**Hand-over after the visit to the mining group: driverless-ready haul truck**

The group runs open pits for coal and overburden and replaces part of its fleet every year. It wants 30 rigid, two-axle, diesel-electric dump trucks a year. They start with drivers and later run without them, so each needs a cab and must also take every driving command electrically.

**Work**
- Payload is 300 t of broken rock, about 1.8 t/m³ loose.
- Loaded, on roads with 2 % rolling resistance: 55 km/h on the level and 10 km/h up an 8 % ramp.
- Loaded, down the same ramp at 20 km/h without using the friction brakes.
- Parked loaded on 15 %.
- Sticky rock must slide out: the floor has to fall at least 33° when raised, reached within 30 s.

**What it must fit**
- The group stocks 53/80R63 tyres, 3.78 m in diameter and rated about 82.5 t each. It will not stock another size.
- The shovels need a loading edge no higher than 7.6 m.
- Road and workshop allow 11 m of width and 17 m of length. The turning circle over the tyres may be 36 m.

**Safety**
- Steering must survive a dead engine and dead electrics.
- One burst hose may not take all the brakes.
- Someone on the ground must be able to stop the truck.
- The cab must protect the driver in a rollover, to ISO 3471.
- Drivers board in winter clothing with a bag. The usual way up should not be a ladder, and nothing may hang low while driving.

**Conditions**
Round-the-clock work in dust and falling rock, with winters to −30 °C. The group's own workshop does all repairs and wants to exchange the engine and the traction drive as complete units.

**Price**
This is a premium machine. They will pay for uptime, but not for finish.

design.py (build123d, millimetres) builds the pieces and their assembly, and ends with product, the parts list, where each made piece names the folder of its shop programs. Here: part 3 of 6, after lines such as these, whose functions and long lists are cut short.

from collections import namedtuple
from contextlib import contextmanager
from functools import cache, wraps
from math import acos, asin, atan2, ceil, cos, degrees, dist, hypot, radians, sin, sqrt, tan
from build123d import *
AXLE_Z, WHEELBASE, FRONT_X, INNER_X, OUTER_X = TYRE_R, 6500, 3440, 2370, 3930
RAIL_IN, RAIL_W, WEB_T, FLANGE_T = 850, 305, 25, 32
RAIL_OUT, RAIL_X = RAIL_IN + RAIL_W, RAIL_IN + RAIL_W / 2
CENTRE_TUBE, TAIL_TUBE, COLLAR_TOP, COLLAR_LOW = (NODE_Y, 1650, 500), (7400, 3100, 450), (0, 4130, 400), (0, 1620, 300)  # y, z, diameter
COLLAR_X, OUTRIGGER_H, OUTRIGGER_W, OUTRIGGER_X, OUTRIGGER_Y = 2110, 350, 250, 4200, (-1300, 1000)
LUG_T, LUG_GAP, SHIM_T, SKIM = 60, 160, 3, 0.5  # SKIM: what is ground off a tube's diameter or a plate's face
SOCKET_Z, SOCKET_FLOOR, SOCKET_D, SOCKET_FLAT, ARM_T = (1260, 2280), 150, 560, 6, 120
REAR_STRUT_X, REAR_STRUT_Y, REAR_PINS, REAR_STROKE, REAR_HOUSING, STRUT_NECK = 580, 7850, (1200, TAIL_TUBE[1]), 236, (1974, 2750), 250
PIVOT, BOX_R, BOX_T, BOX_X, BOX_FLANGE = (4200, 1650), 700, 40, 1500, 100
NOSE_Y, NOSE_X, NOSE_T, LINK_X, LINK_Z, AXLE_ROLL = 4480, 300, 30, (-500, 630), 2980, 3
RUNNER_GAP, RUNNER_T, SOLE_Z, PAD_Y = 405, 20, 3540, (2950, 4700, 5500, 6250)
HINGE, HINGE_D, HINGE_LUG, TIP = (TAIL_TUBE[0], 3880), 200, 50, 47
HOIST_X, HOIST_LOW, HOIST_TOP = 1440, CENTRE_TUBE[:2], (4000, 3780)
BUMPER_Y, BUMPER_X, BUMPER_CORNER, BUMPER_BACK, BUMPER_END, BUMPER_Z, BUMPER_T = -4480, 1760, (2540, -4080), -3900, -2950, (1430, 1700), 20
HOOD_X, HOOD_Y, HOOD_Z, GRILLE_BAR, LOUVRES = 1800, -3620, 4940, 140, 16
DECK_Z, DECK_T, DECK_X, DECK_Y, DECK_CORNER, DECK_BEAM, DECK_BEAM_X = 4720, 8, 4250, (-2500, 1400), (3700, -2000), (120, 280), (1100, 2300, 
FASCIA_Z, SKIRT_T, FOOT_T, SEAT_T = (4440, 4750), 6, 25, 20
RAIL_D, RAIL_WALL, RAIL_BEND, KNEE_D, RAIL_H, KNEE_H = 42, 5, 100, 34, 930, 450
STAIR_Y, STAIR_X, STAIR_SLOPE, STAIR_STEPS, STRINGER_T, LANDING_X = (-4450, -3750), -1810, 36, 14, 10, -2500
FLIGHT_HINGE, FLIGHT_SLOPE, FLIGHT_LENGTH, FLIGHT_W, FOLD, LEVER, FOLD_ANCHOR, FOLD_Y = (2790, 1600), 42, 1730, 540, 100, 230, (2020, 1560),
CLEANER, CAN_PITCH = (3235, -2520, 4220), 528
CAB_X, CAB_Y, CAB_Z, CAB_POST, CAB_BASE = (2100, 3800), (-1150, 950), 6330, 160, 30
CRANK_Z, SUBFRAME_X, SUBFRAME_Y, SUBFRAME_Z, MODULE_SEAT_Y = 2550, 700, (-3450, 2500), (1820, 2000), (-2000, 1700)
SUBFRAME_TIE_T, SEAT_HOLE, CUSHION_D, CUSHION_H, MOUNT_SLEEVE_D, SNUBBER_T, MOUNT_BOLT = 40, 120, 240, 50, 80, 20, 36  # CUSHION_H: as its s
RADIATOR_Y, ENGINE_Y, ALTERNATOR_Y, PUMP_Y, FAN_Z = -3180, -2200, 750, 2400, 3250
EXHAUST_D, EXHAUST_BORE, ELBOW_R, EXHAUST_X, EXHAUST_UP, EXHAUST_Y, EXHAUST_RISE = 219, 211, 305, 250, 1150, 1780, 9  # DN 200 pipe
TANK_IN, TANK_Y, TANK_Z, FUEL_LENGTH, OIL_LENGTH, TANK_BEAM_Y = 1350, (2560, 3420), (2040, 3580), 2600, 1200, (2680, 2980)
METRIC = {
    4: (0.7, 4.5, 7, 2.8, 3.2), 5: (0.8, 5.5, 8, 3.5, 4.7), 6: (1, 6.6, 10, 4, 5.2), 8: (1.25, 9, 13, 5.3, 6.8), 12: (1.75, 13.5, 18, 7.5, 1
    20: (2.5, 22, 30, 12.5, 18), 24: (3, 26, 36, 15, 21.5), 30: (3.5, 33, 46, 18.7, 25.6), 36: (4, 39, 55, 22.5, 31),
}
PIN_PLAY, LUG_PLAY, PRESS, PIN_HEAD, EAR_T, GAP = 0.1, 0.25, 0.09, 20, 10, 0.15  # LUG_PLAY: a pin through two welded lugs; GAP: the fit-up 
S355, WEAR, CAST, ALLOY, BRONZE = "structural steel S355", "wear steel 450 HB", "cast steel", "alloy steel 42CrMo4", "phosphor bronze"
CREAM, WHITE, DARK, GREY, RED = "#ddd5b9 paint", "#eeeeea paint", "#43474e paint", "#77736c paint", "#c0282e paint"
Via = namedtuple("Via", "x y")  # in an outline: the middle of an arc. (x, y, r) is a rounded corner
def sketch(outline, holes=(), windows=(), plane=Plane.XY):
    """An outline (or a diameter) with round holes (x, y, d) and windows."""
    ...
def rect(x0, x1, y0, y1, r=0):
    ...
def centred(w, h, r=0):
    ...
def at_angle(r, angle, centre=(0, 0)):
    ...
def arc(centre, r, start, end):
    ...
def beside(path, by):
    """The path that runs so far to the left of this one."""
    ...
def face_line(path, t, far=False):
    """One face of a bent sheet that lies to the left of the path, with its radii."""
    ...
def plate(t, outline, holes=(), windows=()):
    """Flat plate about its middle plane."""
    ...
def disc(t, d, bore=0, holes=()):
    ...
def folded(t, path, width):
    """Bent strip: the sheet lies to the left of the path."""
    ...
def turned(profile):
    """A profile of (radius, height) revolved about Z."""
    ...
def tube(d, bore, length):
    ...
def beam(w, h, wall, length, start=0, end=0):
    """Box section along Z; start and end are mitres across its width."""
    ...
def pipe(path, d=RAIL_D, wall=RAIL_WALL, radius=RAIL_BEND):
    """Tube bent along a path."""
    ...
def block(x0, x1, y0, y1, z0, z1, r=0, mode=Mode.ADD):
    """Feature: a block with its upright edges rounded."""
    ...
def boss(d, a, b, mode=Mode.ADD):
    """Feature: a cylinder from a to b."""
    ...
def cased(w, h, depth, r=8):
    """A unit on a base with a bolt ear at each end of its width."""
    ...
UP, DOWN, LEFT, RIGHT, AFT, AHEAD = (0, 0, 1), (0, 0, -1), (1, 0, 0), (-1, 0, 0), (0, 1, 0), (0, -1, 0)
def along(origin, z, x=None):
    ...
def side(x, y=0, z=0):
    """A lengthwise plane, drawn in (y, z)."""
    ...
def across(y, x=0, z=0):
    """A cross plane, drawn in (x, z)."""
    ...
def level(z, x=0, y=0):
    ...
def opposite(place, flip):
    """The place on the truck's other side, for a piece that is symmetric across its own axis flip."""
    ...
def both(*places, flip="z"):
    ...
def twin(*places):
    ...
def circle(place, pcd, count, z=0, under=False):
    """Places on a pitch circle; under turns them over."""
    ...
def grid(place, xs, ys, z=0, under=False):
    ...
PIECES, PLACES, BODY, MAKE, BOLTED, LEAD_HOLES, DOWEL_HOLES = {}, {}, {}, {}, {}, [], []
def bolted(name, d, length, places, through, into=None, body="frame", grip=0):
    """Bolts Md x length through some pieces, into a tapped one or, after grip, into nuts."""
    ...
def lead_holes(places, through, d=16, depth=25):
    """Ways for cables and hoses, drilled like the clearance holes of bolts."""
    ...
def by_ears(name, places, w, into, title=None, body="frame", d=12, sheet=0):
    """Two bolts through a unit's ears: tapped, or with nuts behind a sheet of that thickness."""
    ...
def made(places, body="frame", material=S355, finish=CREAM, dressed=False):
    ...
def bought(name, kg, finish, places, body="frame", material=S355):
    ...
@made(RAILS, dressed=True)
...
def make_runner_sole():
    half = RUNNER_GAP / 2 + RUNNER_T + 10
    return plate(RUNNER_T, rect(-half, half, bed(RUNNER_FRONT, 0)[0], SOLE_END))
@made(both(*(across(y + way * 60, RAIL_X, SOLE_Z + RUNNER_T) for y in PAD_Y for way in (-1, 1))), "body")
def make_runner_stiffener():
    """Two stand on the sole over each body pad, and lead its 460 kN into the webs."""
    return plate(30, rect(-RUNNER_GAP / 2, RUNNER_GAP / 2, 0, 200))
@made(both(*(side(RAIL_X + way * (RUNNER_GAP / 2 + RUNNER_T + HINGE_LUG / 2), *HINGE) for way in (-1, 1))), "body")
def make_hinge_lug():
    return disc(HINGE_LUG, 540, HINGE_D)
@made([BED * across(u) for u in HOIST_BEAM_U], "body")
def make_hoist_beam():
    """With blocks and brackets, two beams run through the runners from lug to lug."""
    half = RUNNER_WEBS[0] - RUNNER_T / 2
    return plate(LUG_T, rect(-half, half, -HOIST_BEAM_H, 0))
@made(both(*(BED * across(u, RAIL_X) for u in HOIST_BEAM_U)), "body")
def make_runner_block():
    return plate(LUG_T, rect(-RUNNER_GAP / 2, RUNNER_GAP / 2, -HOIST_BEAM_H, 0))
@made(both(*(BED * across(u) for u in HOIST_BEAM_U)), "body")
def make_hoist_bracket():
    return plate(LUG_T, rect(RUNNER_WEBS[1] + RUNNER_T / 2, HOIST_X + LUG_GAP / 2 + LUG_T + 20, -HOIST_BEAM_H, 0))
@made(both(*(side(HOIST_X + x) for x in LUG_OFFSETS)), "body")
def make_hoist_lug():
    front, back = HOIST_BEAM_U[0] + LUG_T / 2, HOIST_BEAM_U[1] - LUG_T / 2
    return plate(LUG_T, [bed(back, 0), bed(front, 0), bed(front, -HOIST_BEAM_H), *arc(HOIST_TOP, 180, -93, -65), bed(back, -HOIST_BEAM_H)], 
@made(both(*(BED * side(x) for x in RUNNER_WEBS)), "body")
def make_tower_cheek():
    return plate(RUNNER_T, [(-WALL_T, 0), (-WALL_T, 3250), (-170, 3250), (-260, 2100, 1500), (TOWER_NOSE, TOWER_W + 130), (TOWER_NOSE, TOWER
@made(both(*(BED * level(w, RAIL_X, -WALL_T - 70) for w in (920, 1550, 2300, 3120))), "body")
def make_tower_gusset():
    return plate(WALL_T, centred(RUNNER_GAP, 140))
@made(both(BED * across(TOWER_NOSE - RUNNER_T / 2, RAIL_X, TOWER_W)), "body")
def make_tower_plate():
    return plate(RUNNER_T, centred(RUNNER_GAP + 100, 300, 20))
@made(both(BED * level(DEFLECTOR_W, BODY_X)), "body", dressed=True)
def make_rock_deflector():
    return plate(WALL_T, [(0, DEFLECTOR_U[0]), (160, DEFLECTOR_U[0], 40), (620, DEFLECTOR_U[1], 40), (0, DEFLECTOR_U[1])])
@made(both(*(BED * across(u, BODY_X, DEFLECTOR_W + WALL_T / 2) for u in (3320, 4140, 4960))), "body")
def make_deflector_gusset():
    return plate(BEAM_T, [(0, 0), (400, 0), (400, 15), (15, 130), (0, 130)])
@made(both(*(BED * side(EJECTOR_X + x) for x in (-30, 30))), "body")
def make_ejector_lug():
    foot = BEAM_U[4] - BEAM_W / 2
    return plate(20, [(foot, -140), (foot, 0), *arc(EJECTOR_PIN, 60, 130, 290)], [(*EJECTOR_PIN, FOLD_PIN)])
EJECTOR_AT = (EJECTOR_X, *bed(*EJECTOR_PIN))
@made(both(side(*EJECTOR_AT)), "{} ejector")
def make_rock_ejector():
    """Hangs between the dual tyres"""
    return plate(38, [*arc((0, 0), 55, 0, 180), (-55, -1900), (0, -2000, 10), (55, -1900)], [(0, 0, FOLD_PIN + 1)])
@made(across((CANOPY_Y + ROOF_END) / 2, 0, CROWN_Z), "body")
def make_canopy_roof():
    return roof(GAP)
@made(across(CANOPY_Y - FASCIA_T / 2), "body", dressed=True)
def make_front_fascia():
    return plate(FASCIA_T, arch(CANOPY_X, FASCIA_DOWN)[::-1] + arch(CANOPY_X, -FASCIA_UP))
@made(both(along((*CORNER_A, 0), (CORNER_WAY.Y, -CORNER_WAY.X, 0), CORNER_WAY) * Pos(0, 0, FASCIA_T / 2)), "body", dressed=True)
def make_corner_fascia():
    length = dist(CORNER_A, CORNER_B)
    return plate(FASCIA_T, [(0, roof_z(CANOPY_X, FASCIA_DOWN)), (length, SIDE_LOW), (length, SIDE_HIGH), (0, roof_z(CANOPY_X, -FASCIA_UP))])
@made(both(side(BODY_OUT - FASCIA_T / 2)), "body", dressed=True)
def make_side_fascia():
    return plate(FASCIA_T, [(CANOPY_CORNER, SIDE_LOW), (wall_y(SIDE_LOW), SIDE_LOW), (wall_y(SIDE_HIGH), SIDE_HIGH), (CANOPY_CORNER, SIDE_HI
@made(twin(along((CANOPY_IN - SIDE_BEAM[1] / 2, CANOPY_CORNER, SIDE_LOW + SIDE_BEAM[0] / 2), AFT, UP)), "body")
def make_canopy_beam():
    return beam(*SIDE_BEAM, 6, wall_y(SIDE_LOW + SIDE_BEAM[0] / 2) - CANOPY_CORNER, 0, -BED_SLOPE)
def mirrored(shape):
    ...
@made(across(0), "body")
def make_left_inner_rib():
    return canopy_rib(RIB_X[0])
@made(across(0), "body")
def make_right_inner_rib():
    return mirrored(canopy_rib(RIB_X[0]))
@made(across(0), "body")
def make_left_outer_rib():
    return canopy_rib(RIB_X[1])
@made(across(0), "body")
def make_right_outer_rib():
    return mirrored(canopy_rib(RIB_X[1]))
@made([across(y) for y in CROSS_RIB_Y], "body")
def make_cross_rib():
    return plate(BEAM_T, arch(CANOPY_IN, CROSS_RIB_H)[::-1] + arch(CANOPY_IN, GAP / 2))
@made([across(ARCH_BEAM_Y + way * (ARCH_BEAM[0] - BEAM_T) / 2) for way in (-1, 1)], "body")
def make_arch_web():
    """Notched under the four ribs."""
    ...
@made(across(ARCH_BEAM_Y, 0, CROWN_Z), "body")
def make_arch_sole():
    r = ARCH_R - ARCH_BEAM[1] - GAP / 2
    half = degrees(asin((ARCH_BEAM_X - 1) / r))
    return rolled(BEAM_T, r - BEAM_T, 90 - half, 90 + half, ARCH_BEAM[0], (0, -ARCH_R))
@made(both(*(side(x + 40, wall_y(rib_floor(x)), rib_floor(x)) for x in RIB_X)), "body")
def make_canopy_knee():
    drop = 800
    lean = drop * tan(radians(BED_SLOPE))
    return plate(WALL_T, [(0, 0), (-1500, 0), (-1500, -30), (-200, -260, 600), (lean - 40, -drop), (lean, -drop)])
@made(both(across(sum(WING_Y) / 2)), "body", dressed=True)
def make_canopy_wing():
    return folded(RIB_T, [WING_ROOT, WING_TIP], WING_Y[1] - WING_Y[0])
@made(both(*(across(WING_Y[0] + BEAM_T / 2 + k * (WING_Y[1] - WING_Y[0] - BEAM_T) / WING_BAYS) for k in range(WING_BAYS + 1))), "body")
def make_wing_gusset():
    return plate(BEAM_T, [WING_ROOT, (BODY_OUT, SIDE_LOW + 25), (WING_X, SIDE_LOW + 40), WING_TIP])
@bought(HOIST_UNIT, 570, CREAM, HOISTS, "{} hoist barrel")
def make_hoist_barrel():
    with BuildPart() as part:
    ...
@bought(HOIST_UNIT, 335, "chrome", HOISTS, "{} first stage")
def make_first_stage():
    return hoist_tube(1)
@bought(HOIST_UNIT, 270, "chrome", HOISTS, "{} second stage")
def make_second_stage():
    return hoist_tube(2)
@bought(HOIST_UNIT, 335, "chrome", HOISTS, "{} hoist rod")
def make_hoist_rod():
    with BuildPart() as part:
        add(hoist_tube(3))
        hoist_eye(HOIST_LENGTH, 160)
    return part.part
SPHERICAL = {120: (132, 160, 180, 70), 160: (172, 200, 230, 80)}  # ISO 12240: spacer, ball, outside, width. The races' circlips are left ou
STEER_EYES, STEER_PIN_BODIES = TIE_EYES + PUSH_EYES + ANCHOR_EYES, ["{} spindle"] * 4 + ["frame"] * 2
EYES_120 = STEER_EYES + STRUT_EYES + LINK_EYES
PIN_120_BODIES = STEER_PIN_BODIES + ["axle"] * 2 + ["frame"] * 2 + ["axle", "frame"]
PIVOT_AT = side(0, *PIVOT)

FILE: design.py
def ball(d):
    """The inner ring with a spacer on each side; one is shorter by the shim."""
    neck, r = (v / 2 for v in SPHERICAL[d][:2])
    z, end = sqrt(r * r - neck * neck), LUG_GAP / 2
    return turned([(d / 2, -end), (neck, -end), (neck, -z), Via(r, 0), (neck, z), (neck, end - SHIM_T), (d / 2, end - SHIM_T)])


def race(d):
    r, out, z = (v / 2 for v in SPHERICAL[d][1:])
    edge = sqrt((r + 0.05) ** 2 - z * z)
    return turned([(edge, -z), (out, -z), (out, z), (edge, z), Via(r + 0.05, 0)])


@bought("spherical plain bearing GE120ES with spacers", 5.5, "steel", EYES_120, PIN_120_BODIES)
def make_ball_120():
    return ball(120)


@bought("spherical plain bearing GE120ES with spacers", 4, "steel", EYES_120, ["tie rod"] * 2 + ["{} steering rod"] * 2 + ["{} steering barrel"] * 2 + EYE_BODIES)
def make_race_120():
    return race(120)


@bought("spherical plain bearing GE160ES with spacers", 8, "steel", PIVOT_AT)
def make_ball_160():
    return ball(160)


@bought("spherical plain bearing GE160ES with spacers", 7, "steel", PIVOT_AT, "axle")
def make_race_160():
    return race(160)


def eye_shim(d):
    """Slid in last, in the thickness that the welded lugs leave."""
    return disc(SHIM_T, d + 30, d + 1)


@made(on(EYES_120, (LUG_GAP - SHIM_T) / 2), PIN_120_BODIES, finish="steel")
def make_eye_shim_120():
    return eye_shim(120)


@made(on([PIVOT_AT], (LUG_GAP - SHIM_T) / 2), finish="steel")
def make_eye_shim_160():
    return eye_shim(160)


FLIGHT_Y = sum(STAIR_Y) / 2
PIN_GRIP = {40: 80, 120: LUG_GAP + 2 * LUG_T, 160: LUG_GAP + 2 * LUG_T, 200: RUNNER_GAP + 2 * (RUNNER_T + HINGE_LUG)}

PINS = {  # the middle of each pin, Z toward its head; and the bodies that hold them
    40: ([*twin(along(EJECTOR_AT, LEFT)), *(along((FLIGHT_HINGE[0], FLIGHT_Y + way * (FLIGHT_W / 2 + 40), FLIGHT_HINGE[1]), (0, way, 0)) for way in (-1, 1))], ["body"] * 2 + ["frame"] * 2),
    120: ([*(Pos(eye.position + (0, 0, ARM_T / 2)) for eye in STEER_EYES), *twin(*(along((REAR_STRUT_X, REAR_STRUT_Y, z), RIGHT) for z in REAR_PINS)), *(along((x, WHEELBASE, LINK_Z), AHEAD) for x in LINK_X)], PIN_120_BODIES),
    160: ([along((0, *PIVOT), LEFT), *twin(along((HOIST_X, *HOIST_TOP), LEFT))], ["frame", "body", "body"]),
    200: (twin(along((RAIL_X, *HINGE), LEFT)), ["body"] * 2),
}
STUD_END = FOLD_Y - 20
FOLD_LEVER = at_angle(LEVER, -90 - FOLD / 2, FLIGHT_HINGE)
SHAFT_ENDS = {  # other ends that take the same caps
    40: ([along((x, STUD_END, z), AHEAD) for x, z in (FOLD_ANCHOR, FOLD_LEVER)], ["frame", "flight"]),
    80: (on(DRIVES, SUN_END), ["{} rotor"] * 2),
    200: (twin(along((HOIST_X + LUG_GAP / 2, *HOIST_LOW), LEFT)), ["frame"] * 2),
}


def pin_ends(d):
    return [place * Pos(0, 0, -PIN_GRIP[d] / 2) * Rot(180, 0, 0) for place in PINS[d][0]]


def caps(d):
    ends, bodies = SHAFT_ENDS.get(d, ([], []))
    if d in PINS:
        ends, bodies = pin_ends(d) + ends, PINS[d][1] + bodies
    return on(ends, PIN_HEAD / 2), bodies


def pin_size(d):
    """g6 in a spherical bearing, whose lugs are bored and honed in line after welding."""
    return d - (0.03 if d in SPHERICAL else LUG_PLAY)


def pin(d):
    r, end, head = pin_size(d) / 2, PIN_GRIP[d] / 2, d / 2 + 15
    return turned([(0, -end), (r - 2, -end), (r, 4 - end), (r, end), (head, end), (head, end + PIN_HEAD - 2), (head - 2, end + PIN_HEAD), (0, end + PIN_HEAD)])


@made(*PINS[40], ALLOY, "steel")
def make_pin_40():
    return pin(40)


@made(*PINS[120], ALLOY, "steel")
def make_pin_120():
    return pin(120)


@made(*PINS[160], ALLOY, "steel")
def make_pin_160():
    return pin(160)


@made(*PINS[200], ALLOY, "steel")
def make_pin_200():
    return pin(200)


@made(*caps(40))
def make_cap_40():
    return disc(PIN_HEAD, 70)


@made(*caps(80))
def make_cap_80():
    return disc(PIN_HEAD, 110)


@made(*caps(120))
def make_cap_120():
    return disc(PIN_HEAD, 150)


@made(*caps(160))
def make_cap_160():
    return disc(PIN_HEAD, 190)


@made(*caps(200))
def make_cap_200():
    return disc(PIN_HEAD, 250)


def cap_bolts(name, d, ends, bodies, into):
    xs = (0,) if d == 40 else (-d / 4, d / 4)
    bolted(name, 16, 45, [bolt for end in ends for bolt in grid(end, xs, (0,), PIN_HEAD)], f"Cap {d}", into, [body for body in bodies for _ in xs])


for size, (_, holders) in PINS.items():
    cap_bolts(f"pins {size}", size, pin_ends(size), holders, f"Pin {size}")
cap_bolts("anchor stud", 40, SHAFT_ENDS[40][0][:1], ["frame"], "Anchor stud")
cap_bolts("lever stud", 40, SHAFT_ENDS[40][0][1:], ["flight"], "Lever stud")
cap_bolts("brake discs", 80, *SHAFT_ENDS[80], "Sun shaft")
cap_bolts("trunnions", 200, *SHAFT_ENDS[200], "Trunnion")


# ---------------------------------------------------------------- power module

SUBFRAME_PADS, MODULE_TOP = (-1600, 400, 1100, 2150), SUBFRAME_Z[1] + PAD_T
RADIATOR_BOLT_X = SUBFRAME_X + 130  # close beside the beams, where the shelf is stiff


@made(twin(along((SUBFRAME_X, SUBFRAME_Y[0], sum(SUBFRAME_Z) / 2), AFT, UP)), finish=DARK)
def make_subframe_beam():
    return beam(SUBFRAME_Z[1] - SUBFRAME_Z[0], 150, 12, SUBFRAME_Y[1] - SUBFRAME_Y[0])


@made([level(SUBFRAME_Z[0] - SUBFRAME_TIE_T / 2, 0, y) for y in MODULE_SEAT_Y], finish=DARK)
def make_subframe_tie():
    return plate(SUBFRAME_TIE_T, centred(2 * SUBFRAME_X + CUSHION_D + 10, 300, 20))


@made(both(*(level(MODULE_TOP - PAD_T / 2, 0, y) for y in SUBFRAME_PADS)), finish=DARK)
def make_subframe_pad():
    return plate(PAD_T, rect(490, SUBFRAME_X + 60, -150, 150, 20))


@made(level(MODULE_TOP - PAD_T / 2, 0, RADIATOR_Y), finish=DARK)
def make_radiator_shelf():
    return plate(PAD_T, centred(3000, 400, 20))


UPPER_CUSHIONS = twin(*(level(MODULE_PAD_Z, SUBFRAME_X, y) for y in MODULE_SEAT_Y))
LOWER_CUSHIONS = [place * Rot(180, 0, 0) for place in on(UPPER_CUSHIONS, -PAD_T)]
MOUNT_UNIT = f"two-piece bonded engine isolator {CUSHION_D} with steel sleeve and snubbing washer, 60 kN at rest, 30 kN sideways"


@bought(MOUNT_UNIT, 3.5, "black rubber", UPPER_CUSHIONS + LOWER_CUSHIONS, material="rubber NR")
def make_module_mount():
    """One cushion over the seat carries the weight, one under it the rebound; their collars, in the seat's hole, take the shove of braking and cornering.
    Each is 55 high when free. The thin steel plate bonded to its outer face is drawn with the rubber, and the module before it settles"""
    r, collar, deep = MOUNT_SLEEVE_D / 2, SEAT_HOLE / 2, PAD_T / 2
    return turned([(r, -deep), (collar - 2, -deep), (collar, 2 - deep), (collar, 0), (CUSHION_D / 2, 0), (CUSHION_D / 2, CUSHION_H), (r, CUSHION_H)])


@bought(MOUNT_UNIT, 10.7, "zinc steel", on(LOWER_CUSHIONS, CUSHION_H))
def make_mount_sleeve():
    """The bolt clamps only this to the subframe, so no steel of the module touches the seat. Its head, the snubbing washer, can't pass the seat's hole."""
    bore, r, end = METRIC[MOUNT_BOLT][1] / 2, MOUNT_SLEEVE_D / 2, -2 * CUSHION_H - PAD_T
    return turned([(bore, end), (r - 1, end), (r, end + 2), (r, 0), (CUSHION_D / 2, 0), (CUSHION_D / 2, SNUBBER_T), (bore, SNUBBER_T)])


def module_feet(origin, pads):
    for y in pads:
        block(-680, 680, y - origin - 140, y - origin + 140, MODULE_TOP - CRANK_Z, -380, 20)


@bought("diesel engine V16, 2014 kW at 1900 rpm, with two starters and alternator 28 V 260 A", 9600, "#5a5d5f paint", level(CRANK_Z, 0, ENGINE_Y))
def make_engine():
    length, fan = ALTERNATOR_Y - ENGINE_Y, FAN_Z - CRANK_Z
    with BuildPart() as part:
        block(-400, 400, 200, 2700, -380, 520, 40)  # crankcase
        block(-330, 330, 420, 2450, -690, -380, 60)  # sump
        module_feet(ENGINE_Y, SUBFRAME_PADS[:2])
        boss(1060, (0, 2690, 0), (0, length, 0))  # SAE 00 flywheel housing
        boss(560, (0, 60, 0), (0, 200, 0))  # damper
        block(-260, 260, 100, 330, 400, fan + 200, 40)
        block(-180, 180, 450, 2500, 500, 1080, 40)  # charge air duct
        boss(300, (0, -300, fan), (0, 100, fan))  # fan drive
        for way in (1, -1):
            with Locations(Rot(0, 30 * way, 0)):
                with Locations((0, 1450, 640)):
                    Box(360, 2300, 620)  # cylinder bank
                with Locations([(0, 1450 + 280 * (k - 3.5), 1000) for k in range(8)]):
                    Box(280, 240, 110)  # rocker covers
            for y in (700, 1450, 2200):
                block(*sorted((way * 470, way * 790)), y - 330, y + 330, 330, 620, 40)  # charge air coolers
            for y in (900, 2000):
                boss(400, (way * 40, y, 1130), (way * 330, y, 1130))  # turbochargers
            boss(200, (way * EXHAUST_X, 500, EXHAUST_UP), (way * EXHAUST_X, length, EXHAUST_UP))  # exhaust collector
            boss(380, (way * EXHAUST_X, length - 40, EXHAUST_UP), (way * EXHAUST_X, length, EXHAUST_UP))
            boss(190, (way * 470, 2150, -130), (way * 470, 2700, -130))  # starter
        boss(240, (480, 150, 130), (480, 480, 130))  # charging alternator
    return part.part


@bought("brushless traction alternator 2400 kVA, 1900 rpm, with coupling", 4100, "#5a5d5f paint", level(CRANK_Z, 0, ALTERNATOR_Y))
def make_alternator():
    length = PUMP_Y - ALTERNATOR_Y
    with BuildPart() as part:
        boss(1060, (0, 0, 0), (0, 200, 0))
        boss(1200, (0, 200, 0), (0, length - 150, 0))
        for y in (450, 750, 1050):
            boss(1250, (0, y, 0), (0, y + 60, 0))
        boss(800, (0, length - 150, 0), (0, length, 0))
        module_feet(ALTERNATOR_Y, SUBFRAME_PADS[2:])
        block(380, 820, 380, 720, 200, 640, 20)  # terminal box, well out from under the exhaust
    return part.part


PUMPS, FAN = along((0, PUMP_Y, CRANK_Z), AFT), along((0, ENGINE_Y - 300, FAN_Z), AHEAD)


@bought("triple hydraulic pump: 2 x 509 L/min, and 275 L/min compensated at 19 MPa", 260, DARK, PUMPS)
def make_pump_stack():
    return turned([(0, 0), (220, 0), (220, 30), (140, 30), *(p for z in (230, 460) for p in ((140, z), (110, z), (110, z + 30), (140, z + 30))), (140, 680, 20), (0, 680)])


@bought("radiator fan 2000 mm, eight blades", 110, "black plastic", FAN)
def make_fan():
    with BuildPart() as part:
        add(turned([(0, 0), (260, 0), (260, 160), (230, 160), (230, 20), (0, 20)]))
        with Locations([Rot(0, 0, 45 * k) * Pos(0, 0, 80) * Rot(25, 0, 0) for k in range(8)]):
            add(plate(10, [(240, -70), (985, -150, 40), (985, 150, 40), (240, 70)]))
    return part.part


@bought("radiator 3100 x 2650 with shroud and header tank", 2600, "black paint", level(MODULE_TOP, 0, RADIATOR_Y))
def make_radiator():
    fan = FAN_Z - MODULE_TOP
    with BuildPart() as part:
        block(-1550, 1550, -200, 200, 0, 2650, 30)
        boss(2100, (0, 200, fan), (0, 660, fan))
        boss(2050, (0, 200, fan), (0, 660, fan), Mode.SUBTRACT)
    return part.part


# Each bank has its own exhaust: bellows, elbow and a straight run outward through a silencer
EXHAUST_WAY, HEAT_PAINT = (cos(radians(EXHAUST_RISE)), 0, sin(radians(EXHAUST_RISE))), "#b9b4a8 paint"
EXHAUST_FLANGES = both(along((EXHAUST_X, ALTERNATOR_Y, CRANK_Z + EXHAUST_UP), AFT), flip="x")
EXHAUST_RUN = along((EXHAUST_X, EXHAUST_Y, CRANK_Z + EXHAUST_UP), EXHAUST_WAY, AFT)
PIPE_LENGTH, SILENCER_LENGTH, SPOUT_LENGTH, SPOUT_ANGLE, HANGER_S, HANGER_T = 1000, 1400, 280, 34, 3500, 12
SILENCER_S, SPOUT_S = ELBOW_R + PIPE_LENGTH + SILENCER_LENGTH / 2, ELBOW_R + 2 * PIPE_LENGTH + SILENCER_LENGTH
HANGER_FOOT = OUTRIGGER_Y[1] + OUTRIGGER_W / 2 - EXHAUST_Y


@bought("double exhaust bellows DN 200, stainless, with a flange and a steel weld end, 40 mm sideways", 29, "stainless steel", EXHAUST_FLANGES)
def make_exhaust_bellows():
    r, length = EXHAUST_D / 2, EXHAUST_Y - ELBOW_R - ALTERNATOR_Y
    folds = [p for first in (130, length - 270) for z in range(first, first + 180, 30) for p in ((r, z), (r + 16, z + 4), (r + 16, z + 14), (r, z + 18))]
    return turned([(EXHAUST_BORE / 2, 0), (185, 0), (185, SEAT_T), (r, SEAT_T), *folds, (r, length), (EXHAUST_BORE / 2, length)])


@bought("weld elbow DN 200, 90 degrees, EN 10253 type 3D", 10, HEAT_PAINT, twin(along((EXHAUST_X, EXHAUST_Y - ELBOW_R, CRANK_Z + EXHAUST_UP), AFT, EXHAUST_WAY)))
def make_exhaust_elbow():
    with BuildPart() as part:
        revolve(sketch(EXHAUST_D, [(0, 0, EXHAUST_BORE)]), Axis((ELBOW_R, 0, 0), AFT), 90)
    return part.part


@made(twin(*(EXHAUST_RUN * Pos(0, 0, s) for s in (ELBOW_R, SPOUT_S - PIPE_LENGTH))), finish=HEAT_PAINT)
def make_exhaust_pipe():
    return tube(EXHAUST_D, EXHAUST_BORE, PIPE_LENGTH)


SPOUT = EXHAUST_RUN * Pos(0, 0, SPOUT_S) * Rot(0, 0, 90)


@made(twin(SPOUT, SPOUT * Pos(0, 0, SPOUT_LENGTH) * Rot(0, -SPOUT_ANGLE, 0) * Pos(0, 0, SPOUT_LENGTH) * Rot(180, 0, 0)), finish=HEAT_PAINT)
def make_exhaust_spout():
    """Two are welded mitre to mitre."""
    with BuildPart() as part:
        add(tube(EXHAUST_D, EXHAUST_BORE, SPOUT_LENGTH + EXHAUST_D))
        split(bisect_by=Plane((0, 0, SPOUT_LENGTH), z_dir=(-tan(radians(SPOUT_ANGLE / 2)), 0, 1)), keep=Keep.BOTTOM)
    return part.part


def hanger_rise(s):
    """From the pipe's axis up to the middle of the rear outrigger."""
    return (OUTRIGGER_Z - (EXHAUST_RUN * Pos(0, 0, s)).position.Z) / EXHAUST_WAY[0]


def hanger(s, r, bore):
    foot, rise = HANGER_FOOT + 30, hanger_rise(s)
    return plate(HANGER_T, [(foot + 170, rise + 100, 20), (foot, rise + 100, 20), (foot, rise - 100, 20), *arc((0, 0), r, -115, 75)], [(0, 0, bore)])


HANGER_LUGS = [EXHAUST_RUN * Pos(HANGER_FOOT, hanger_rise(s), s - (HANGER_T + SEAT_T) / 2) for s in (SILENCER_S, HANGER_S)]


@made(both(*HANGER_LUGS))
def make_hanger_lug():
    return plate(SEAT_T, rect(0, 200, -110, 110))


@bought(f"straight-through silencer DN 200, 500 x {SILENCER_LENGTH}, lagged, with weld ends and bracket", 120, DARK, both(EXHAUST_RUN * Pos(0, 0, SILENCER_S)))
def make_silencer():
    """The run's fixed point."""
    r, end = EXHAUST_D / 2, SILENCER_LENGTH / 2
    with BuildPart() as part:
        add(turned([(EXHAUST_BORE / 2, -end), (r, -end), (r, 80 - end), (250, 130 - end, 30), (250, end - 130, 30), (r, end - 80), (r, end), (EXHAUST_BORE / 2, end)]))
        add(hanger(SILENCER_S, 290, EXHAUST_D))
    return part.part


@made(both(EXHAUST_RUN * Pos(0, 0, HANGER_S)), finish=HEAT_PAINT)
def make_exhaust_hanger():
    """The tail pipe slides in it as it grows."""
    return hanger(HANGER_S, 160, EXHAUST_D + 2)


def pad_bolts(pads):
    return [bolt for y in pads for bolt in grid(level(SUBFRAME_Z[1], 0, y), (-555, 555), (-80, 80), 0, True)]


bolted("engine", 30, 90, pad_bolts(SUBFRAME_PADS[:2]), "Subframe pad", "Engine")
bolted("alternator", 30, 90, pad_bolts(SUBFRAME_PADS[2:]), "Subframe pad", "Alternator")
bolted("radiator", 24, 80, grid(level(SUBFRAME_Z[1], 0, RADIATOR_Y), (-RADIATOR_BOLT_X, RADIATOR_BOLT_X), (-120, 120), 0, True), "Radiator shelf", "Radiator")
bolted("pumps", 20, 60, circle(PUMPS, 370, 4, 30), "Pump stack", "Alternator")
bolted("fan", 20, 60, circle(FAN, 220, 4, 20), "Fan", "Engine")

bolted("module", MOUNT_BOLT, 180, on(PLACES["Mount sleeve"], SNUBBER_T), "Mount sleeve", "Subframe tie")
lead_holes([place * Rot(180, 0, 0) for place in on(UPPER_CUSHIONS, CUSHION_H + SUBFRAME_TIE_T)], "Subframe beam", MOUNT_BOLT)  # room for the tap, which follows the welding
bolted("exhaust", 16, 45, rings(EXHAUST_FLANGES, 310, 4, SEAT_T), "Exhaust bellows", "Engine")
bolted("hangers", 16, 35, twin(*(bolt for lug in HANGER_LUGS for bolt in grid(lug, (70, 165), (-60, 60), SEAT_T / 2 + HANGER_T))), "Silencer, Exhaust hanger", "Hanger lug")

# ---------------------------------------------------------------- tanks and hydraulics

TANK_T, OIL_PORTS = 6, ((1900, 140), (2170, 80))  # the pumps' suction and the hoist's return, in the floor
TANK_SECTION = [(TANK_Y[0], TANK_Z[1] - TANK_T), (TANK_Y[0], TANK_Z[0]), (TANK_Y[1], TANK_Z[0]), (TANK_Y[1], TANK_Z[1] - TANK_T)]
TANKS = ((-1, FUEL_LENGTH), (1, OIL_LENGTH))
FILLERS = [level(TANK_Z[1], way * (TANK_IN + length - 250), TANK_Y[0] + 180) for way, length in TANKS]


def tank_lid(way, length):
    return plate(TANK_T, rect(*sorted((way * TANK_IN, way * (TANK_IN + length))), *TANK_Y), [(way * (TANK_IN + length - 250), TANK_Y[0] + 180, 90)])


@made(side(-TANK_IN - FUEL_LENGTH / 2), dressed=True)
def make_fuel_tank_trough():
    return folded(TANK_T, TANK_SECTION, FUEL_LENGTH)


@made(side(TANK_IN + OIL_LENGTH / 2), dressed=True)
def make_oil_tank_trough():
    with BuildPart() as part:
        add(folded(TANK_T, TANK_SECTION, OIL_LENGTH))
        for x, d in OIL_PORTS:
            boss(d, *((sum(TANK_BEAM_Y) / 2, TANK_Z[0] + z, x - TANK_IN - OIL_LENGTH / 2) for z in (-1, TANK_T + 1)), Mode.SUBTRACT)
    return part.part


@made([side(-TANK_IN - FUEL_LENGTH * k / 3) for k in (1, 2)])
def make_tank_baffle():
    return plate(TANK_T, face_line(TANK_SECTION, TANK_T, far=True), [(sum(TANK_Y) / 2, z, 200) for z in (TANK_Z[0] + 125, TANK_Z[1] - 130)])


@made([side(way * (TANK_IN + length - 15)) for way, length in TANKS])
def make_tank_end():
    return plate(TANK_T, face_line(TANK_SECTION, TANK_T, far=True))


TANK_PORTS = [(sum(TANK_BEAM_Y) / 2, TANK_Z[0] + 120), (TANK_Y[0] + 100, TANK_Z[0] + 460)]


@made(both(side(TANK_IN + 15)))
def make_tank_inner_end():
    """With the ports for suction and return."""
    return plate(TANK_T, face_line(TANK_SECTION, TANK_T, far=True), [(*port, d) for port, d in zip(TANK_PORTS, (50, 40))])


@made(level(TANK_Z[1] - TANK_T / 2), dressed=True)
def make_fuel_tank_lid():
    return tank_lid(*TANKS[0])


@made(level(TANK_Z[1] - TANK_T / 2), dressed=True)
def make_oil_tank_lid():
    return tank_lid(*TANKS[1])


@made(both(*(level(TANK_Z[0] - FOOT_T / 2, *foot) for foot in TANK_FEET), flip="x"))
def make_tank_foot():
    return plate(FOOT_T, centred(200, TANK_Y[1] - TANK_Y[0] - 60, 20))


@bought("tank filler with breather", 2, "black plastic", FILLERS)
def make_filler():
    return cased(130, 130, 90, 60)


bolted("tanks", 24, 45, both(*(b for foot in TANK_FEET for b in grid(level(TANK_SEAT_TOP - SEAT_T, *foot), (0,), (-160, 310), 0, True)), flip="x"), "Tank seat", "Tank foot")
by_ears("Filler", FILLERS[:1], 130, "Fuel tank lid", "fuel filler", d=6)
by_ears("Filler", FILLERS[1:], 130, "Oil tank lid", "oil filler", d=6)

ACCUMULATOR_Y, ACCUMULATOR_Z, VALVE_AT = (690, 1040), 2050, (2800, 2950)
ACCUMULATORS = both(*(side(RAIL_OUT + PAD_T, y, ACCUMULATOR_Z) for y in ACCUMULATOR_Y), flip="x")
VALVE_PLACES = both(along((RAIL_IN - PAD_T, *VALVE_AT), RIGHT, AHEAD), flip="x")
MANIFOLD, VALVE_PITCH = (470, 145, 100), 90


@made(both(side(RAIL_OUT + PAD_T / 2, sum(ACCUMULATOR_Y) / 2, ACCUMULATOR_Z), flip="x"))
def make_accumulator_pad():
    return plate(PAD_T, centred(700, 400, 20))


@bought("piston accumulator 50 L, 25 MPa, with bracket", 190, DARK, ACCUMULATORS)
def make_accumulator():
    """The left two keep the steering alive; on the right, one serves the front brakes and one the rear."""
    with BuildPart() as part:
        block(-170, 170, -120, 120, 0, 2 * SEAT_T, 15)
        block(-60, 60, -120, 120, 2 * SEAT_T, 60)
        boss(230, (0, -250, 145), (0, 1200, 145))
        boss(60, (0, 1200, 145), (0, 1260, 145))
    return part.part


@made(on(VALVE_PLACES[:1], -PAD_T / 2))
def make_manifold_pad():
    return plate(PAD_T, rect(-270, 270, -110, 370, 20))


@made(on(VALVE_PLACES[1:], -PAD_T / 2))
def make_valve_pad():
    return plate(PAD_T, centred(460, 300, 20))


@bought("hoist valve 1018 L/min, pilot solenoids 24 V, relief 20 MPa", 110, DARK, VALVE_PLACES[1])
def make_hoist_valve():
    return cased(340, 280, 240, 20)


VALVE_X = [VALVE_PITCH * (k - 1.5) for k in range(4)]
MANIFOLD_R, GALLERY_D, GALLERY_Y, GALLERY_Z, PORT_D, OUTLET = 10, 24, 30, 40, 16, (22, 25)  # outlets: beside the valve's middle, below the face


@made(VALVE_PLACES[0], finish="blackened steel")
def make_manifold():
    """Pressure and return galleries run through it, far enough apart for G1 fittings. Steering by wire, steering by hand, brake charging and stair each have a valve and two outlets.
    The hoses' fittings and their threads are left out"""
    w, h, t = MANIFOLD
    with BuildPart() as part:
        block(-w / 2, w / 2, -h / 2, h / 2, 0, t, MANIFOLD_R)
        for way in (1, -1):
            boss(GALLERY_D, (-w / 2, way * GALLERY_Y, GALLERY_Z), (w / 2, way * GALLERY_Y, GALLERY_Z), Mode.SUBTRACT)
            for x in VALVE_X:
                boss(PORT_D, (x, way * GALLERY_Y, GALLERY_Z), (x, way * GALLERY_Y, t), Mode.SUBTRACT)
                boss(PORT_D, (x + way * OUTLET[0], 0, t - OUTLET[1] - PORT_D / 2), (x + way * OUTLET[0], 0, t), Mode.SUBTRACT)
                boss(PORT_D, (x + way * OUTLET[0], -h / 2, t - OUTLET[1]), (x + way * OUTLET[0], PORT_D / 2, t - OUTLET[1]), Mode.SUBTRACT)
    return part.part


VALVES = [VALVE_PLACES[0] * Pos(x, 0, MANIFOLD[2]) * Rot(0, 0, 90) for x in VALVE_X]
BRAKE_VALVE, FILTER, PARKING_VALVE = (VALVE_PLACES[0] * Pos(x, 240, 0) * Rot(0, 0, 90) for x in (210, 0, -210))
VALVE_KINDS, VALVE_BODY, FILTER_BODY = "Steering valve, Flow amplifier, Charging valve, Stair valve", (64, 76, 150), (150, 150, 360)


@bought("proportional 4/3 valve 300 L/min, port reliefs 25 MPa, two solenoids 24 V 1 A", 6, DARK, VALVES[0])
def make_steering_valve():
    return cased(*VALVE_BODY)


@bought("steering flow amplifier 300 L/min, worked by oil from the steering unit", 8, DARK, VALVES[1])
def make_flow_amplifier():
    """In parallel with the steering valve; it needs no current."""
    return cased(*VALVE_BODY)


@bought("dual accumulator charging valve, a check valve and a flow limiter for each brake circuit", 6, DARK, VALVES[2])
def make_charging_valve():
    """A burst hose empties only its own circuit."""
    return cased(*VALVE_BODY)


@bought("pressure filter 275 L/min, 10 micron, 25 MPa, with outlet check valve", 24, DARK, FILTER)
def make_pressure_filter():
    return cased(*FILTER_BODY, 50)


@bought("dual-circuit brake valve with two inlets, 17.2 and 2.5 MPa, two solenoids 24 V 1 A, applies without current", 6, DARK, BRAKE_VALVE)
def make_brake_valve():
    return cased(*VALVE_BODY)


@bought("twin 3/2 valve 24 V 1 A with hydraulic timer, vents 15 s after its current stops", 6, DARK, PARKING_VALVE)
def make_parking_valve():
    """By then the service brakes have stopped the truck, so a reducer never carries both brakes' torque."""
    return cased(*VALVE_BODY)


@bought("4/3 valve 5 L/min, reducing to 14 MPa, two solenoids 24 V 1 A", 6, DARK, VALVES[3])
def make_stair_valve():
    return cased(*VALVE_BODY)


BODY_SWITCH = along((RAIL_IN - PAD_T, 5100, SOLE_Z - 140), RIGHT, AHEAD)


@made(BODY_SWITCH * Pos(0, 0, -PAD_T / 2))
def make_switch_pad():
    return plate(PAD_T, centred(170, 100, 10))


@bought("inductive switch 24 V, range 30 mm", 1, "black plastic", BODY_SWITCH)
def make_body_switch():
    """Sees the runner's sole 10 mm above it when the body is down."""
    return cased(60, 260, 50)


bolted("accumulators", 20, 60, [bolt for place in ACCUMULATORS for bolt in grid(place, (-142, 142), (0,), 2 * SEAT_T)], "Accumulator", "Accumulator pad")
bolted("manifold", 16, 120, grid(VALVE_PLACES[0], (-195, 195), (-57, 57), MANIFOLD[2]), "Manifold", "Manifold pad")
by_ears("Hoist valve", VALVE_PLACES[1:], 340, "Valve pad")
by_ears(VALVE_KINDS, VALVES, VALVE_BODY[0], "Manifold", "valves")
by_ears("Brake valve, Parking valve", [BRAKE_VALVE, PARKING_VALVE], VALVE_BODY[0], "Manifold pad", "brake valves")
by_ears("Pressure filter", [FILTER], FILTER_BODY[0], "Manifold pad")
by_ears("Body switch", [BODY_SWITCH], 60, "Switch pad", d=8)


# ---------------------------------------------------------------- radiator hood and grille

HOOD_T, HOOD_BACK, GRILLE_DEPTH = 6, DECK_Y[0] - 10, 100
HOOD_IN, GRILLE_Y = HOOD_X - HOOD_T, HOOD_Y + GRILLE_DEPTH / 2
LOUVRE_Y = HOOD_Y + 68  # behind the tips of the frames' bolts
GRILLE_X, GRILLE_Z = HOOD_IN - GRILLE_BAR, (BUMPER_Z[1] + GRILLE_BAR, HOOD_Z - HOOD_T - GRILLE_BAR)
LOUVRE_PITCH = (GRILLE_Z[1] - GRILLE_Z[0]) / LOUVRES


@made(across((HOOD_Y + HOOD_BACK) / 2), dressed=True)
def make_left_hood_side():
    return folded(HOOD_T, [(HOOD_IN, HOOD_Z - HOOD_T), (HOOD_IN, BUMPER_Z[1]), (HOOD_X + 95, BUMPER_Z[1])], HOOD_BACK - HOOD_Y)


@made(across((HOOD_Y + HOOD_BACK) / 2), dressed=True)
def make_right_hood_side():
    return mirrored(make_left_hood_side.blank())


@made(level(HOOD_Z - HOOD_T / 2), dressed=True)
def make_hood_top():
    return plate(HOOD_T, rect(-HOOD_X, HOOD_X, HOOD_Y, HOOD_BACK))


@made(twin(level(BUMPER_Z[1], HOOD_IN - GRILLE_BAR / 2, GRILLE_Y)))
def make_grille_stile():
    return beam(GRILLE_BAR, GRILLE_DEPTH, 5, HOOD_Z - HOOD_T - BUMPER_Z[1])


@made([along((-GRILLE_X, GRILLE_Y, z), LEFT) for z in (GRILLE_Z[0] - GRILLE_BAR / 2, GRILLE_Z[1] + GRILLE_BAR / 2)])
def make_grille_bar():
    return beam(GRILLE_BAR, GRILLE_DEPTH, 5, 2 * GRILLE_X)


@made(level(GRILLE_Z[0], 0, GRILLE_Y), finish=DARK)
def make_grille_mullion():
    return beam(GRILLE_BAR, GRILLE_DEPTH, 5, GRILLE_Z[1] - GRILLE_Z[0])


@made(both(*(across(LOUVRE_Y, 0, GRILLE_Z[0] + (k + 0.5) * LOUVRE_PITCH) * Rot(-22, 0, 0) for k in range(LOUVRES))), finish=DARK)
def make_louvre():
    return plate(4, rect(GRILLE_BAR / 2, GRILLE_X, -88, 88))


PANEL, PANEL_RIM, PANEL_T, PANEL_BOLTS = (GRILLE_X - GRILLE_BAR / 2, (GRILLE_Z[1] - GRILLE_Z[0]) / 2), 80, 4, (6, 5)
PANELS = [across(HOOD_Y, way * (GRILLE_X - PANEL[0] / 2), GRILLE_Z[0] + (k + 0.5) * PANEL[1]) for k in range(2) for way in (1, -1)]


def panel_rim(t, play):
    return plate(t, centred(*(size - play for size in PANEL)), windows=[centred(*(size - 2 * PANEL_RIM for size in PANEL), 10)])


def rim_bolts(place, w, h, counts, z=0):
    """Evenly round a rectangle."""
    xs, ys = ([size * (k / (count - 1) - 0.5) for k in range(count)] for size, count in zip((w, h), counts))
    return grid(place, xs, (ys[0], ys[-1]), z) + grid(place, (xs[0], xs[-1]), ys[1:-1], z)


@made(on(PANELS, -PANEL_T - 5), finish=DARK)
def make_grille_flange():
    return panel_rim(10, 0)


@made(on(PANELS, -PANEL_T / 2), finish=DARK, dressed=True)
def make_grille_frame():
    """Clamps a stone screen in front of the louvres; the wire screen is left out"""
    return panel_rim(PANEL_T, 6)


LAMP_UNIT, LAMP_PITCH, LAMP_DEPTH = "LED lamp cluster 24 V 40 W", 125, 60
HEAD_LAMP_AT, TOP_LAMP_X, TOP_LAMP_Y = (1345, 3480), 670, HOOD_Y + 130
HEAD_LAMPS = both(across(HOOD_Y - DECK_T, *HEAD_LAMP_AT), flip="x")
TOP_LAMPS = both(across(TOP_LAMP_Y, TOP_LAMP_X, HOOD_Z + 85), flip="x")
CHAMFER_A, CHAMFER_B = Vector(DECK_CORNER[0], DECK_Y[0], 4590), Vector(DECK_X, DECK_CORNER[1], 4590)
CORNER_LAMPS = both(along((CHAMFER_A + CHAMFER_B) / 2, (CHAMFER_B - CHAMFER_A).cross(Vector(UP)), CHAMFER_B - CHAMFER_A), flip="x")


@made(on(HEAD_LAMPS[:1], -DECK_T / 2) + [opposite(on(HEAD_LAMPS, -DECK_T / 2)[0], "z")], finish=DARK)
def make_head_lamp_plate():
    return plate(DECK_T, rect(-250, GRILLE_X - 10 - HEAD_LAMP_AT[0], -100, 100, 10))


LAMP_HOOD = [(-215, 0), (-160, 175), (160, 175), (215, 0)]


@made(both(across(TOP_LAMP_Y - 40, TOP_LAMP_X, HOOD_Z)))
def make_lamp_hood():
    return folded(4, LAMP_HOOD, 120)


@made(both(across(TOP_LAMP_Y + DECK_T / 2, TOP_LAMP_X, HOOD_Z)))
def make_lamp_back():
    return plate(DECK_T, face_line(LAMP_HOOD, 4))


@bought(LAMP_UNIT, 4, "black plastic", HEAD_LAMPS)
def make_head_lamp():
    return cased(3 * LAMP_PITCH, 125, LAMP_DEPTH)


@bought(LAMP_UNIT, 3, "black plastic", TOP_LAMPS + CORNER_LAMPS)
def make_twin_lamp():
    return cased(2 * LAMP_PITCH - 20, 115, LAMP_DEPTH)


@bought(LAMP_UNIT, 0.2, "white plastic", [p for lamp in HEAD_LAMPS for p in grid(lamp, (-LAMP_PITCH, 0, LAMP_PITCH), (0,), LAMP_DEPTH)] + [p for lamp in TOP_LAMPS + CORNER_LAMPS for p in grid(lamp, (-57, 57), (0,), LAMP_DEPTH)], material="PC")
def make_lamp_lens():
    with BuildPart() as part:
        block(-48, 48, -45, 45, 0, 12, 18)
    return part.part


SLANT_A, SLANT_B = Vector(-BUMPER_CORNER[0], BUMPER_CORNER[1], 1620), Vector(-BUMPER_X, BUMPER_Y, 1620)
RADARS = [across(BUMPER_Y, x, 1620) for x in (-380, 1530)] + [along(SLANT_A * 0.6 + SLANT_B * 0.4, (SLANT_B - SLANT_A).cross(Vector(UP)), SLANT_B - SLANT_A)]


TAIL_PLATE, TAIL_PLATE_T = along((0, TAIL_TUBE[0] + 290, TAIL_TUBE[1]), AFT, RIGHT), 10
TAIL_LAMPS, TAIL_CAMERA, TAIL_RADAR = grid(TAIL_PLATE, (-265, 265), (80,)), TAIL_PLATE * Pos(0, 80), TAIL_PLATE * Pos(0, -80)
STEP_LAMP = along((-HOOD_X, -3330, 4200), RIGHT, AFT)


@bought("radar 77 GHz, CAN, 24 V", 1, "#55565a plastic", [*RADARS, TAIL_RADAR])
def make_radar():
    return cased(130, 110, 40, 12)


@made(TAIL_PLATE * Pos(0, 0, -TAIL_PLATE_T / 2))
def make_tail_plate():
    """Between the rear struts' lugs: its camera, radar and lamps look back under the body."""
    return plate(TAIL_PLATE_T, centred(2 * (REAR_STRUT_X - LUG_T) - LUG_GAP, 300))


@bought("LED tail, stop and reversing lamp 24 V 20 W, with reversing alarm", 3, "#c0282e plastic", TAIL_LAMPS)
def make_tail_lamp():
    return cased(2 * LAMP_PITCH - 20, 115, LAMP_DEPTH)


@bought("LED ladder lamp 24 V 10 W", 0.6, "black plastic", STEP_LAMP)
def make_ladder_lamp():
    return cased(100, 100, LAMP_DEPTH, 16)


bolted("grille", 12, 30, [bolt for panel in PANELS for bolt in rim_bolts(panel, *(size - PANEL_RIM for size in PANEL), PANEL_BOLTS)], "Grille frame", "Grille flange")
by_ears("Ladder lamp", [STEP_LAMP], 100, "Right hood side", d=6)
by_ears("Tail lamp", TAIL_LAMPS, 2 * LAMP_PITCH - 20, "Tail plate", d=6)
by_ears("Radar", [TAIL_RADAR], 130, "Tail plate", "tail radar", d=8)
lead_holes([STEP_LAMP, *TAIL_LAMPS, TAIL_CAMERA, TAIL_RADAR], "Right hood side, Tail plate")
bolted("hood", 16, 35, twin(*grid(level(BUMPER_Z[1] + HOOD_T), (HOOD_X + 60,), (-3520, -3280, -3040))), "Left hood side, Right hood side", "Bumper top")
by_ears("Head lamp", HEAD_LAMPS, 3 * LAMP_PITCH, "Head lamp plate", d=6)
for title, lamps, holder in (("top lamps", TOP_LAMPS, "Lamp back"), ("left lamp", CORNER_LAMPS[:1], "Left fascia"), ("right lamp", CORNER_LAMPS[1:], "Right fascia")):
    by_ears("Twin lamp", lamps, 2 * LAMP_PITCH - 20, holder, title=title, d=6)
by_ears("Radar", RADARS, 130, "Bumper face", d=8)
HEAD_LAMP_LEADS, HOOD_LEADS = [lamp * Pos(0, 21, 0) for lamp in HEAD_LAMPS], both(level(HOOD_Z, TOP_LAMP_X, TOP_LAMP_Y + 80), flip="x")
lead_holes(HEAD_LAMP_LEADS + TOP_LAMPS + HOOD_LEADS + CORNER_LAMPS + RADARS, "Head lamp plate, Lamp back, Hood top, Left fascia, Right fascia, Bumper face")

# ---------------------------------------------------------------- battery box and grease pump on the bumper

BATTERY_X, BATTERY_Y, BATTERY_H, SHEET_T = (-1680, -150), (-4440, -3890), 300, 5
BATTERY = (275, 518, 222)  # case 8D, without its posts
BATTERY_TOP = BUMPER_Z[1] + BATTERY_H
BATTERY_SECTION = [(BATTERY_Y[0], BATTERY_TOP), (BATTERY_Y[0], BUMPER_Z[1]), (BATTERY_Y[1], BUMPER_Z[1]), (BATTERY_Y[1], BATTERY_TOP)]
BATTERIES = [level(BUMPER_Z[1] + SHEET_T, sum(BATTERY_X) / 2 + 370 * (k - 1.5), sum(BATTERY_Y) / 2) for k in range(4)]
GREASER = level(BUMPER_Z[1], -2100, -3820) * Rot(0, 0, 90)


@made(side(sum(BATTERY_X) / 2))
def make_battery_box():
    return folded(SHEET_T, BATTERY_SECTION, BATTERY_X[1] - BATTERY_X[0])


@made([side(x) for x in (BATTERY_X[0] + SHEET_T / 2, BATTERY_X[1] - SHEET_T / 2)])
def make_battery_box_end():
    return plate(SHEET_T, face_line(BATTERY_SECTION, SHEET_T, far=True), [(sum(BATTERY_Y) / 2 + y, BATTERY_TOP - 50, 26) for y in (-100, 100)])


@made(side(sum(BATTERY_X) / 2), dressed=True)
def make_battery_lid():
    top, low = BATTERY_TOP + 6, BATTERY_TOP - 50
    return folded(3, [(BATTERY_Y[0], low), (BATTERY_Y[0], top), (BATTERY_Y[1], top), (BATTERY_Y[1], low)], BATTERY_X[1] - BATTERY_X[0] + 10)


@bought("starter battery 12 V 200 Ah", 55, "black plastic", BATTERIES)
def make_battery():
    with BuildPart() as part:
        add(cased(*BATTERY))
        for y in (-100, 100):
            boss(20, (0, y, BATTERY[2]), (0, y, BATTERY[2] + 20))
    return part.part


LID_HANDLE = across(BATTERY_Y[0] - 3, sum(BATTERY_X) / 2, BATTERY_TOP - 26)


@bought("lid handle 90 x 36", 0.2, "steel", LID_HANDLE)
def make_lid_handle():
    return cased(90, 36, 22)


@bought("central grease pump 24 V with 60 L reservoir", 95, "aluminium", GREASER)
def make_grease_pump():
    with BuildPart() as part:
        block(-214, 214, -30, 30, 0, EAR_T, 8)
        add(turned([(0, 0), (165, 0), (165, 640), (175, 640), (175, 665), (60, 680), (60, 760), (0, 760)]))
        boss(130, (-130, 0, 790), (130, 0, 790))
        boss(110, (0, 0, 790), (0, 0, 930))
    return part.part


ISOLATOR = level(BUMPER_Z[1], -280, BUMPER_LEADS[1])


@bought("lockable battery isolator 24 V 600 A, with an 80 A fuse for the controls", 3, "black plastic", ISOLATOR)
def make_isolator():
    """Behind the battery box, in reach from the bumper."""
    return cased(160, 110, 120)


by_ears("Isolator", [ISOLATOR], 160, "Bumper top", d=8)
bolted("batteries", 12, 30, [bolt for place in BATTERIES for bolt in grid(place, (-BATTERY[0] / 2 - 24, BATTERY[0] / 2 + 24), (0,), EAR_T)], "Battery, Battery box", "Bumper top")
bolted("battery lid", 6, 25, grid(LID_HANDLE, (-69, 69), (0,), EAR_T), "Lid handle, Battery lid", "Battery box")
by_ears("Grease pump", [GREASER], 340, "Bumper top")

# ---------------------------------------------------------------- decks

DECK_EDGE = [(HOOD_X, DECK_Y[0]), (DECK_CORNER[0], DECK_Y[0]), (DECK_X, DECK_CORNER[1]), (DECK_X, DECK_Y[1]), (HOOD_X, DECK_Y[1])]
DECK_INSIDE, DECK_UNDER = face_line(DECK_EDGE, SKIRT_T, far=True), DECK_Z - DECK_T
BEAM_Z, BEAM_END, OUTER_BEAM_Y, JOIST_Y = DECK_UNDER - DECK_BEAM[1] / 2, DECK_Y[1] - SKIRT_T, -1800, (-750, 450)
CAB_LEADS, CAB_WAY, CAB_BOLT_Y, CABINET_LEADS = (2600, -900), 130, (CAB_Y[0] - 50, CAB_Y[1] + 50), rect(-900, 600, 0, 200, 40)


@made(level(DECK_Z - DECK_T / 2))
def make_left_deck():
    return plate(DECK_T, DECK_INSIDE, [(*CAB_LEADS, CAB_WAY)])


@made(level(DECK_Z - DECK_T / 2))
def make_right_deck():
    return mirrored(plate(DECK_T, DECK_INSIDE))


@made(level(DECK_Z - DECK_T / 2))
def make_centre_deck():
    return plate(DECK_T, rect(5 - HOOD_X, HOOD_X - 5, DECK_Y[0] + SKIRT_T, BEAM_END), windows=[CABINET_LEADS])


@made(level(sum(FASCIA_Z) / 2), dressed=True)
def make_left_fascia():
    """Scalloped over the air cleaner's lids."""
    z = CLEANER[2] - sum(FASCIA_Z) / 2
    with BuildPart() as part:
        add(folded(SKIRT_T, DECK_EDGE, FASCIA_Z[1] - FASCIA_Z[0]))
        for x in (CLEANER[0] - CAN_PITCH / 2, CLEANER[0] + CAN_PITCH / 2):
            boss(550, (x, DECK_Y[0] - 1, z), (x, DECK_Y[0] + SKIRT_T + 1, z), Mode.SUBTRACT)
    return part.part


@made(level(sum(FASCIA_Z) / 2), dressed=True)
def make_right_fascia():
    return mirrored(make_left_fascia.blank())


@made(both(*(along((x, BEAM_END, BEAM_Z), AHEAD) for x in DECK_BEAM_X[:2]), flip="x"))
def make_deck_beam():
    return beam(*DECK_BEAM, 6, BEAM_END - DECK_Y[0] - SKIRT_T)


@made(both(along((DECK_BEAM_X[2], BEAM_END, BEAM_Z), AHEAD), flip="x"))
def make_outer_deck_beam():
    return beam(*DECK_BEAM, 6, BEAM_END - OUTER_BEAM_Y)


@made(both(*(across(y) for y in (OUTER_BEAM_Y + 250, *JOIST_Y))))
def make_deck_joist():
    return plate(10, rect(DECK_BEAM_X[1] + DECK_BEAM[0] / 2, DECK_BEAM_X[2] - DECK_BEAM[0] / 2, DECK_UNDER - 140, DECK_UNDER))


@made([across(y) for y in CAB_BOLT_Y])
def make_cab_bearer():
    """Takes the cab's bolts, from deck beam to deck beam over each outrigger."""
    return plate(LUG_T, rect(DECK_BEAM_X[1] + DECK_BEAM[0] / 2, DECK_BEAM_X[2] - DECK_BEAM[0] / 2, DECK_UNDER - 200, DECK_UNDER))


@made([across(y) for y in (OUTER_BEAM_Y, *JOIST_Y)])
def make_centre_joist():
    half = DECK_BEAM_X[0] - DECK_BEAM[0] / 2
    return plate(10, rect(-half, half, DECK_UNDER - 140, DECK_UNDER))


@made(both(*(level(SEAT_TOP + FOOT_T / 2, x, y) for x, y in DECK_FEET), flip="x"))
def make_deck_foot():
    return plate(FOOT_T, centred(160, 440, 20))


RAIL_INSET, KNEE_OFF = 60, (RAIL_D + KNEE_D) / 2
RAIL_PLAN = beside([(2550, DECK_Y[0]), *DECK_EDGE[1:3], (DECK_X, DECK_Y[1] - 100)], RAIL_INSET)
DECK_RAIL = [(*RAIL_PLAN[0], DECK_Z), *((*p, DECK_Z + RAIL_H) for p in RAIL_PLAN)]
DECK_KNEE_RAIL = [(*p, 0) for p in beside(beside([(2530, DECK_Y[0]), *DECK_EDGE[1:3], (DECK_X, DECK_Y[1] - 90)], RAIL_INSET), KNEE_OFF)]
DECK_POSTS = both(level(DECK_Z, 3390, DECK_Y[0] + RAIL_INSET), *(level(DECK_Z, DECK_X - RAIL_INSET, y) * Rot(0, 0, 90) for y in (-1880, -810, 240, 1270)), flip="x")


def hoop(width, height):
    return [(0, 0, 0), (0, 0, height), (width, 0, height), (width, 0, 0)]


def rod(length, d=KNEE_D):
    return tube(d, d - 2 * RAIL_WALL, length)


REAR_RAIL = hoop(2150, RAIL_H)
REAR_RAILS = twin(level(DECK_Z, 1900, DECK_Y[1] - RAIL_INSET))
CENTRE_RAIL, CENTRE_KNEE_H = hoop(2 * (HOOD_X - RAIL_INSET), RAIL_H), 550  # its knee rail passes over the cooling duct
CENTRE_RAIL_AT = level(DECK_Z, RAIL_INSET - HOOD_X, DECK_Y[1] - RAIL_INSET)
HOOD_RAIL_Y, HOOD_RAIL_X, HOOD_KNEE_H = HOOD_Y + 45, (-1720, 1560), 470
HOOD_PLAN = [(HOOD_RAIL_X[0], HOOD_RAIL_Y), (HOOD_RAIL_X[1], HOOD_RAIL_Y), (HOOD_RAIL_X[1], HOOD_BACK - 80)]
HOOD_RAIL = [(*HOOD_PLAN[0], HOOD_Z), *((*p, HOOD_Z + RAIL_H) for p in HOOD_PLAN), (*HOOD_PLAN[-1], HOOD_Z)]
HOOD_KNEE_RAIL = [(*p, 0) for p in beside([(HOOD_RAIL_X[0] - 20, HOOD_RAIL_Y), HOOD_PLAN[1], (HOOD_RAIL_X[1], HOOD_BACK - 60)], KNEE_OFF)]


@made(Pos())
def make_left_rail():
    return pipe(DECK_RAIL)


@made(Pos())
def make_right_rail():
    return mirrored(pipe(DECK_RAIL))


@made(both(level(DECK_Z + KNEE_H)))
def make_deck_knee_rail():
    return pipe(DECK_KNEE_RAIL, KNEE_D)


POSTS = DECK_POSTS + [level(HOOD_Z, x, HOOD_RAIL_Y) for x in (-1200, 0, 1200)] + [CENTRE_RAIL_AT * Pos(CENTRE_RAIL[-1][0] * k / 3, 0) for k in (1, 2)]
RAIL_ENDS = [*twin(Pos(DECK_RAIL[0])), Pos(HOOD_RAIL[0]), Pos(HOOD_RAIL[-1]), *(place * Pos(REAR_RAIL[end]) for place in REAR_RAILS for end in (0, -1)), *(CENTRE_RAIL_AT * Pos(CENTRE_RAIL[end]) for end in (0, -1))]


@made(POSTS)
def make_rail_post():
    return rod(RAIL_H - RAIL_D / 2, RAIL_D)


@made(on(POSTS + RAIL_ENDS, DECK_T / 2))
def make_post_collar():
    """Spreads a post's load into the deck plate"""
    return disc(DECK_T, 2 * RAIL_D, RAIL_D + 2 * GAP)


@made(REAR_RAILS)
def make_rear_rail():
    return pipe(REAR_RAIL)


@made([place * along((RAIL_D / 2, 0, KNEE_H), LEFT) for place in REAR_RAILS])
def make_rear_knee_rail():
    return rod(REAR_RAIL[-1][0] - RAIL_D)
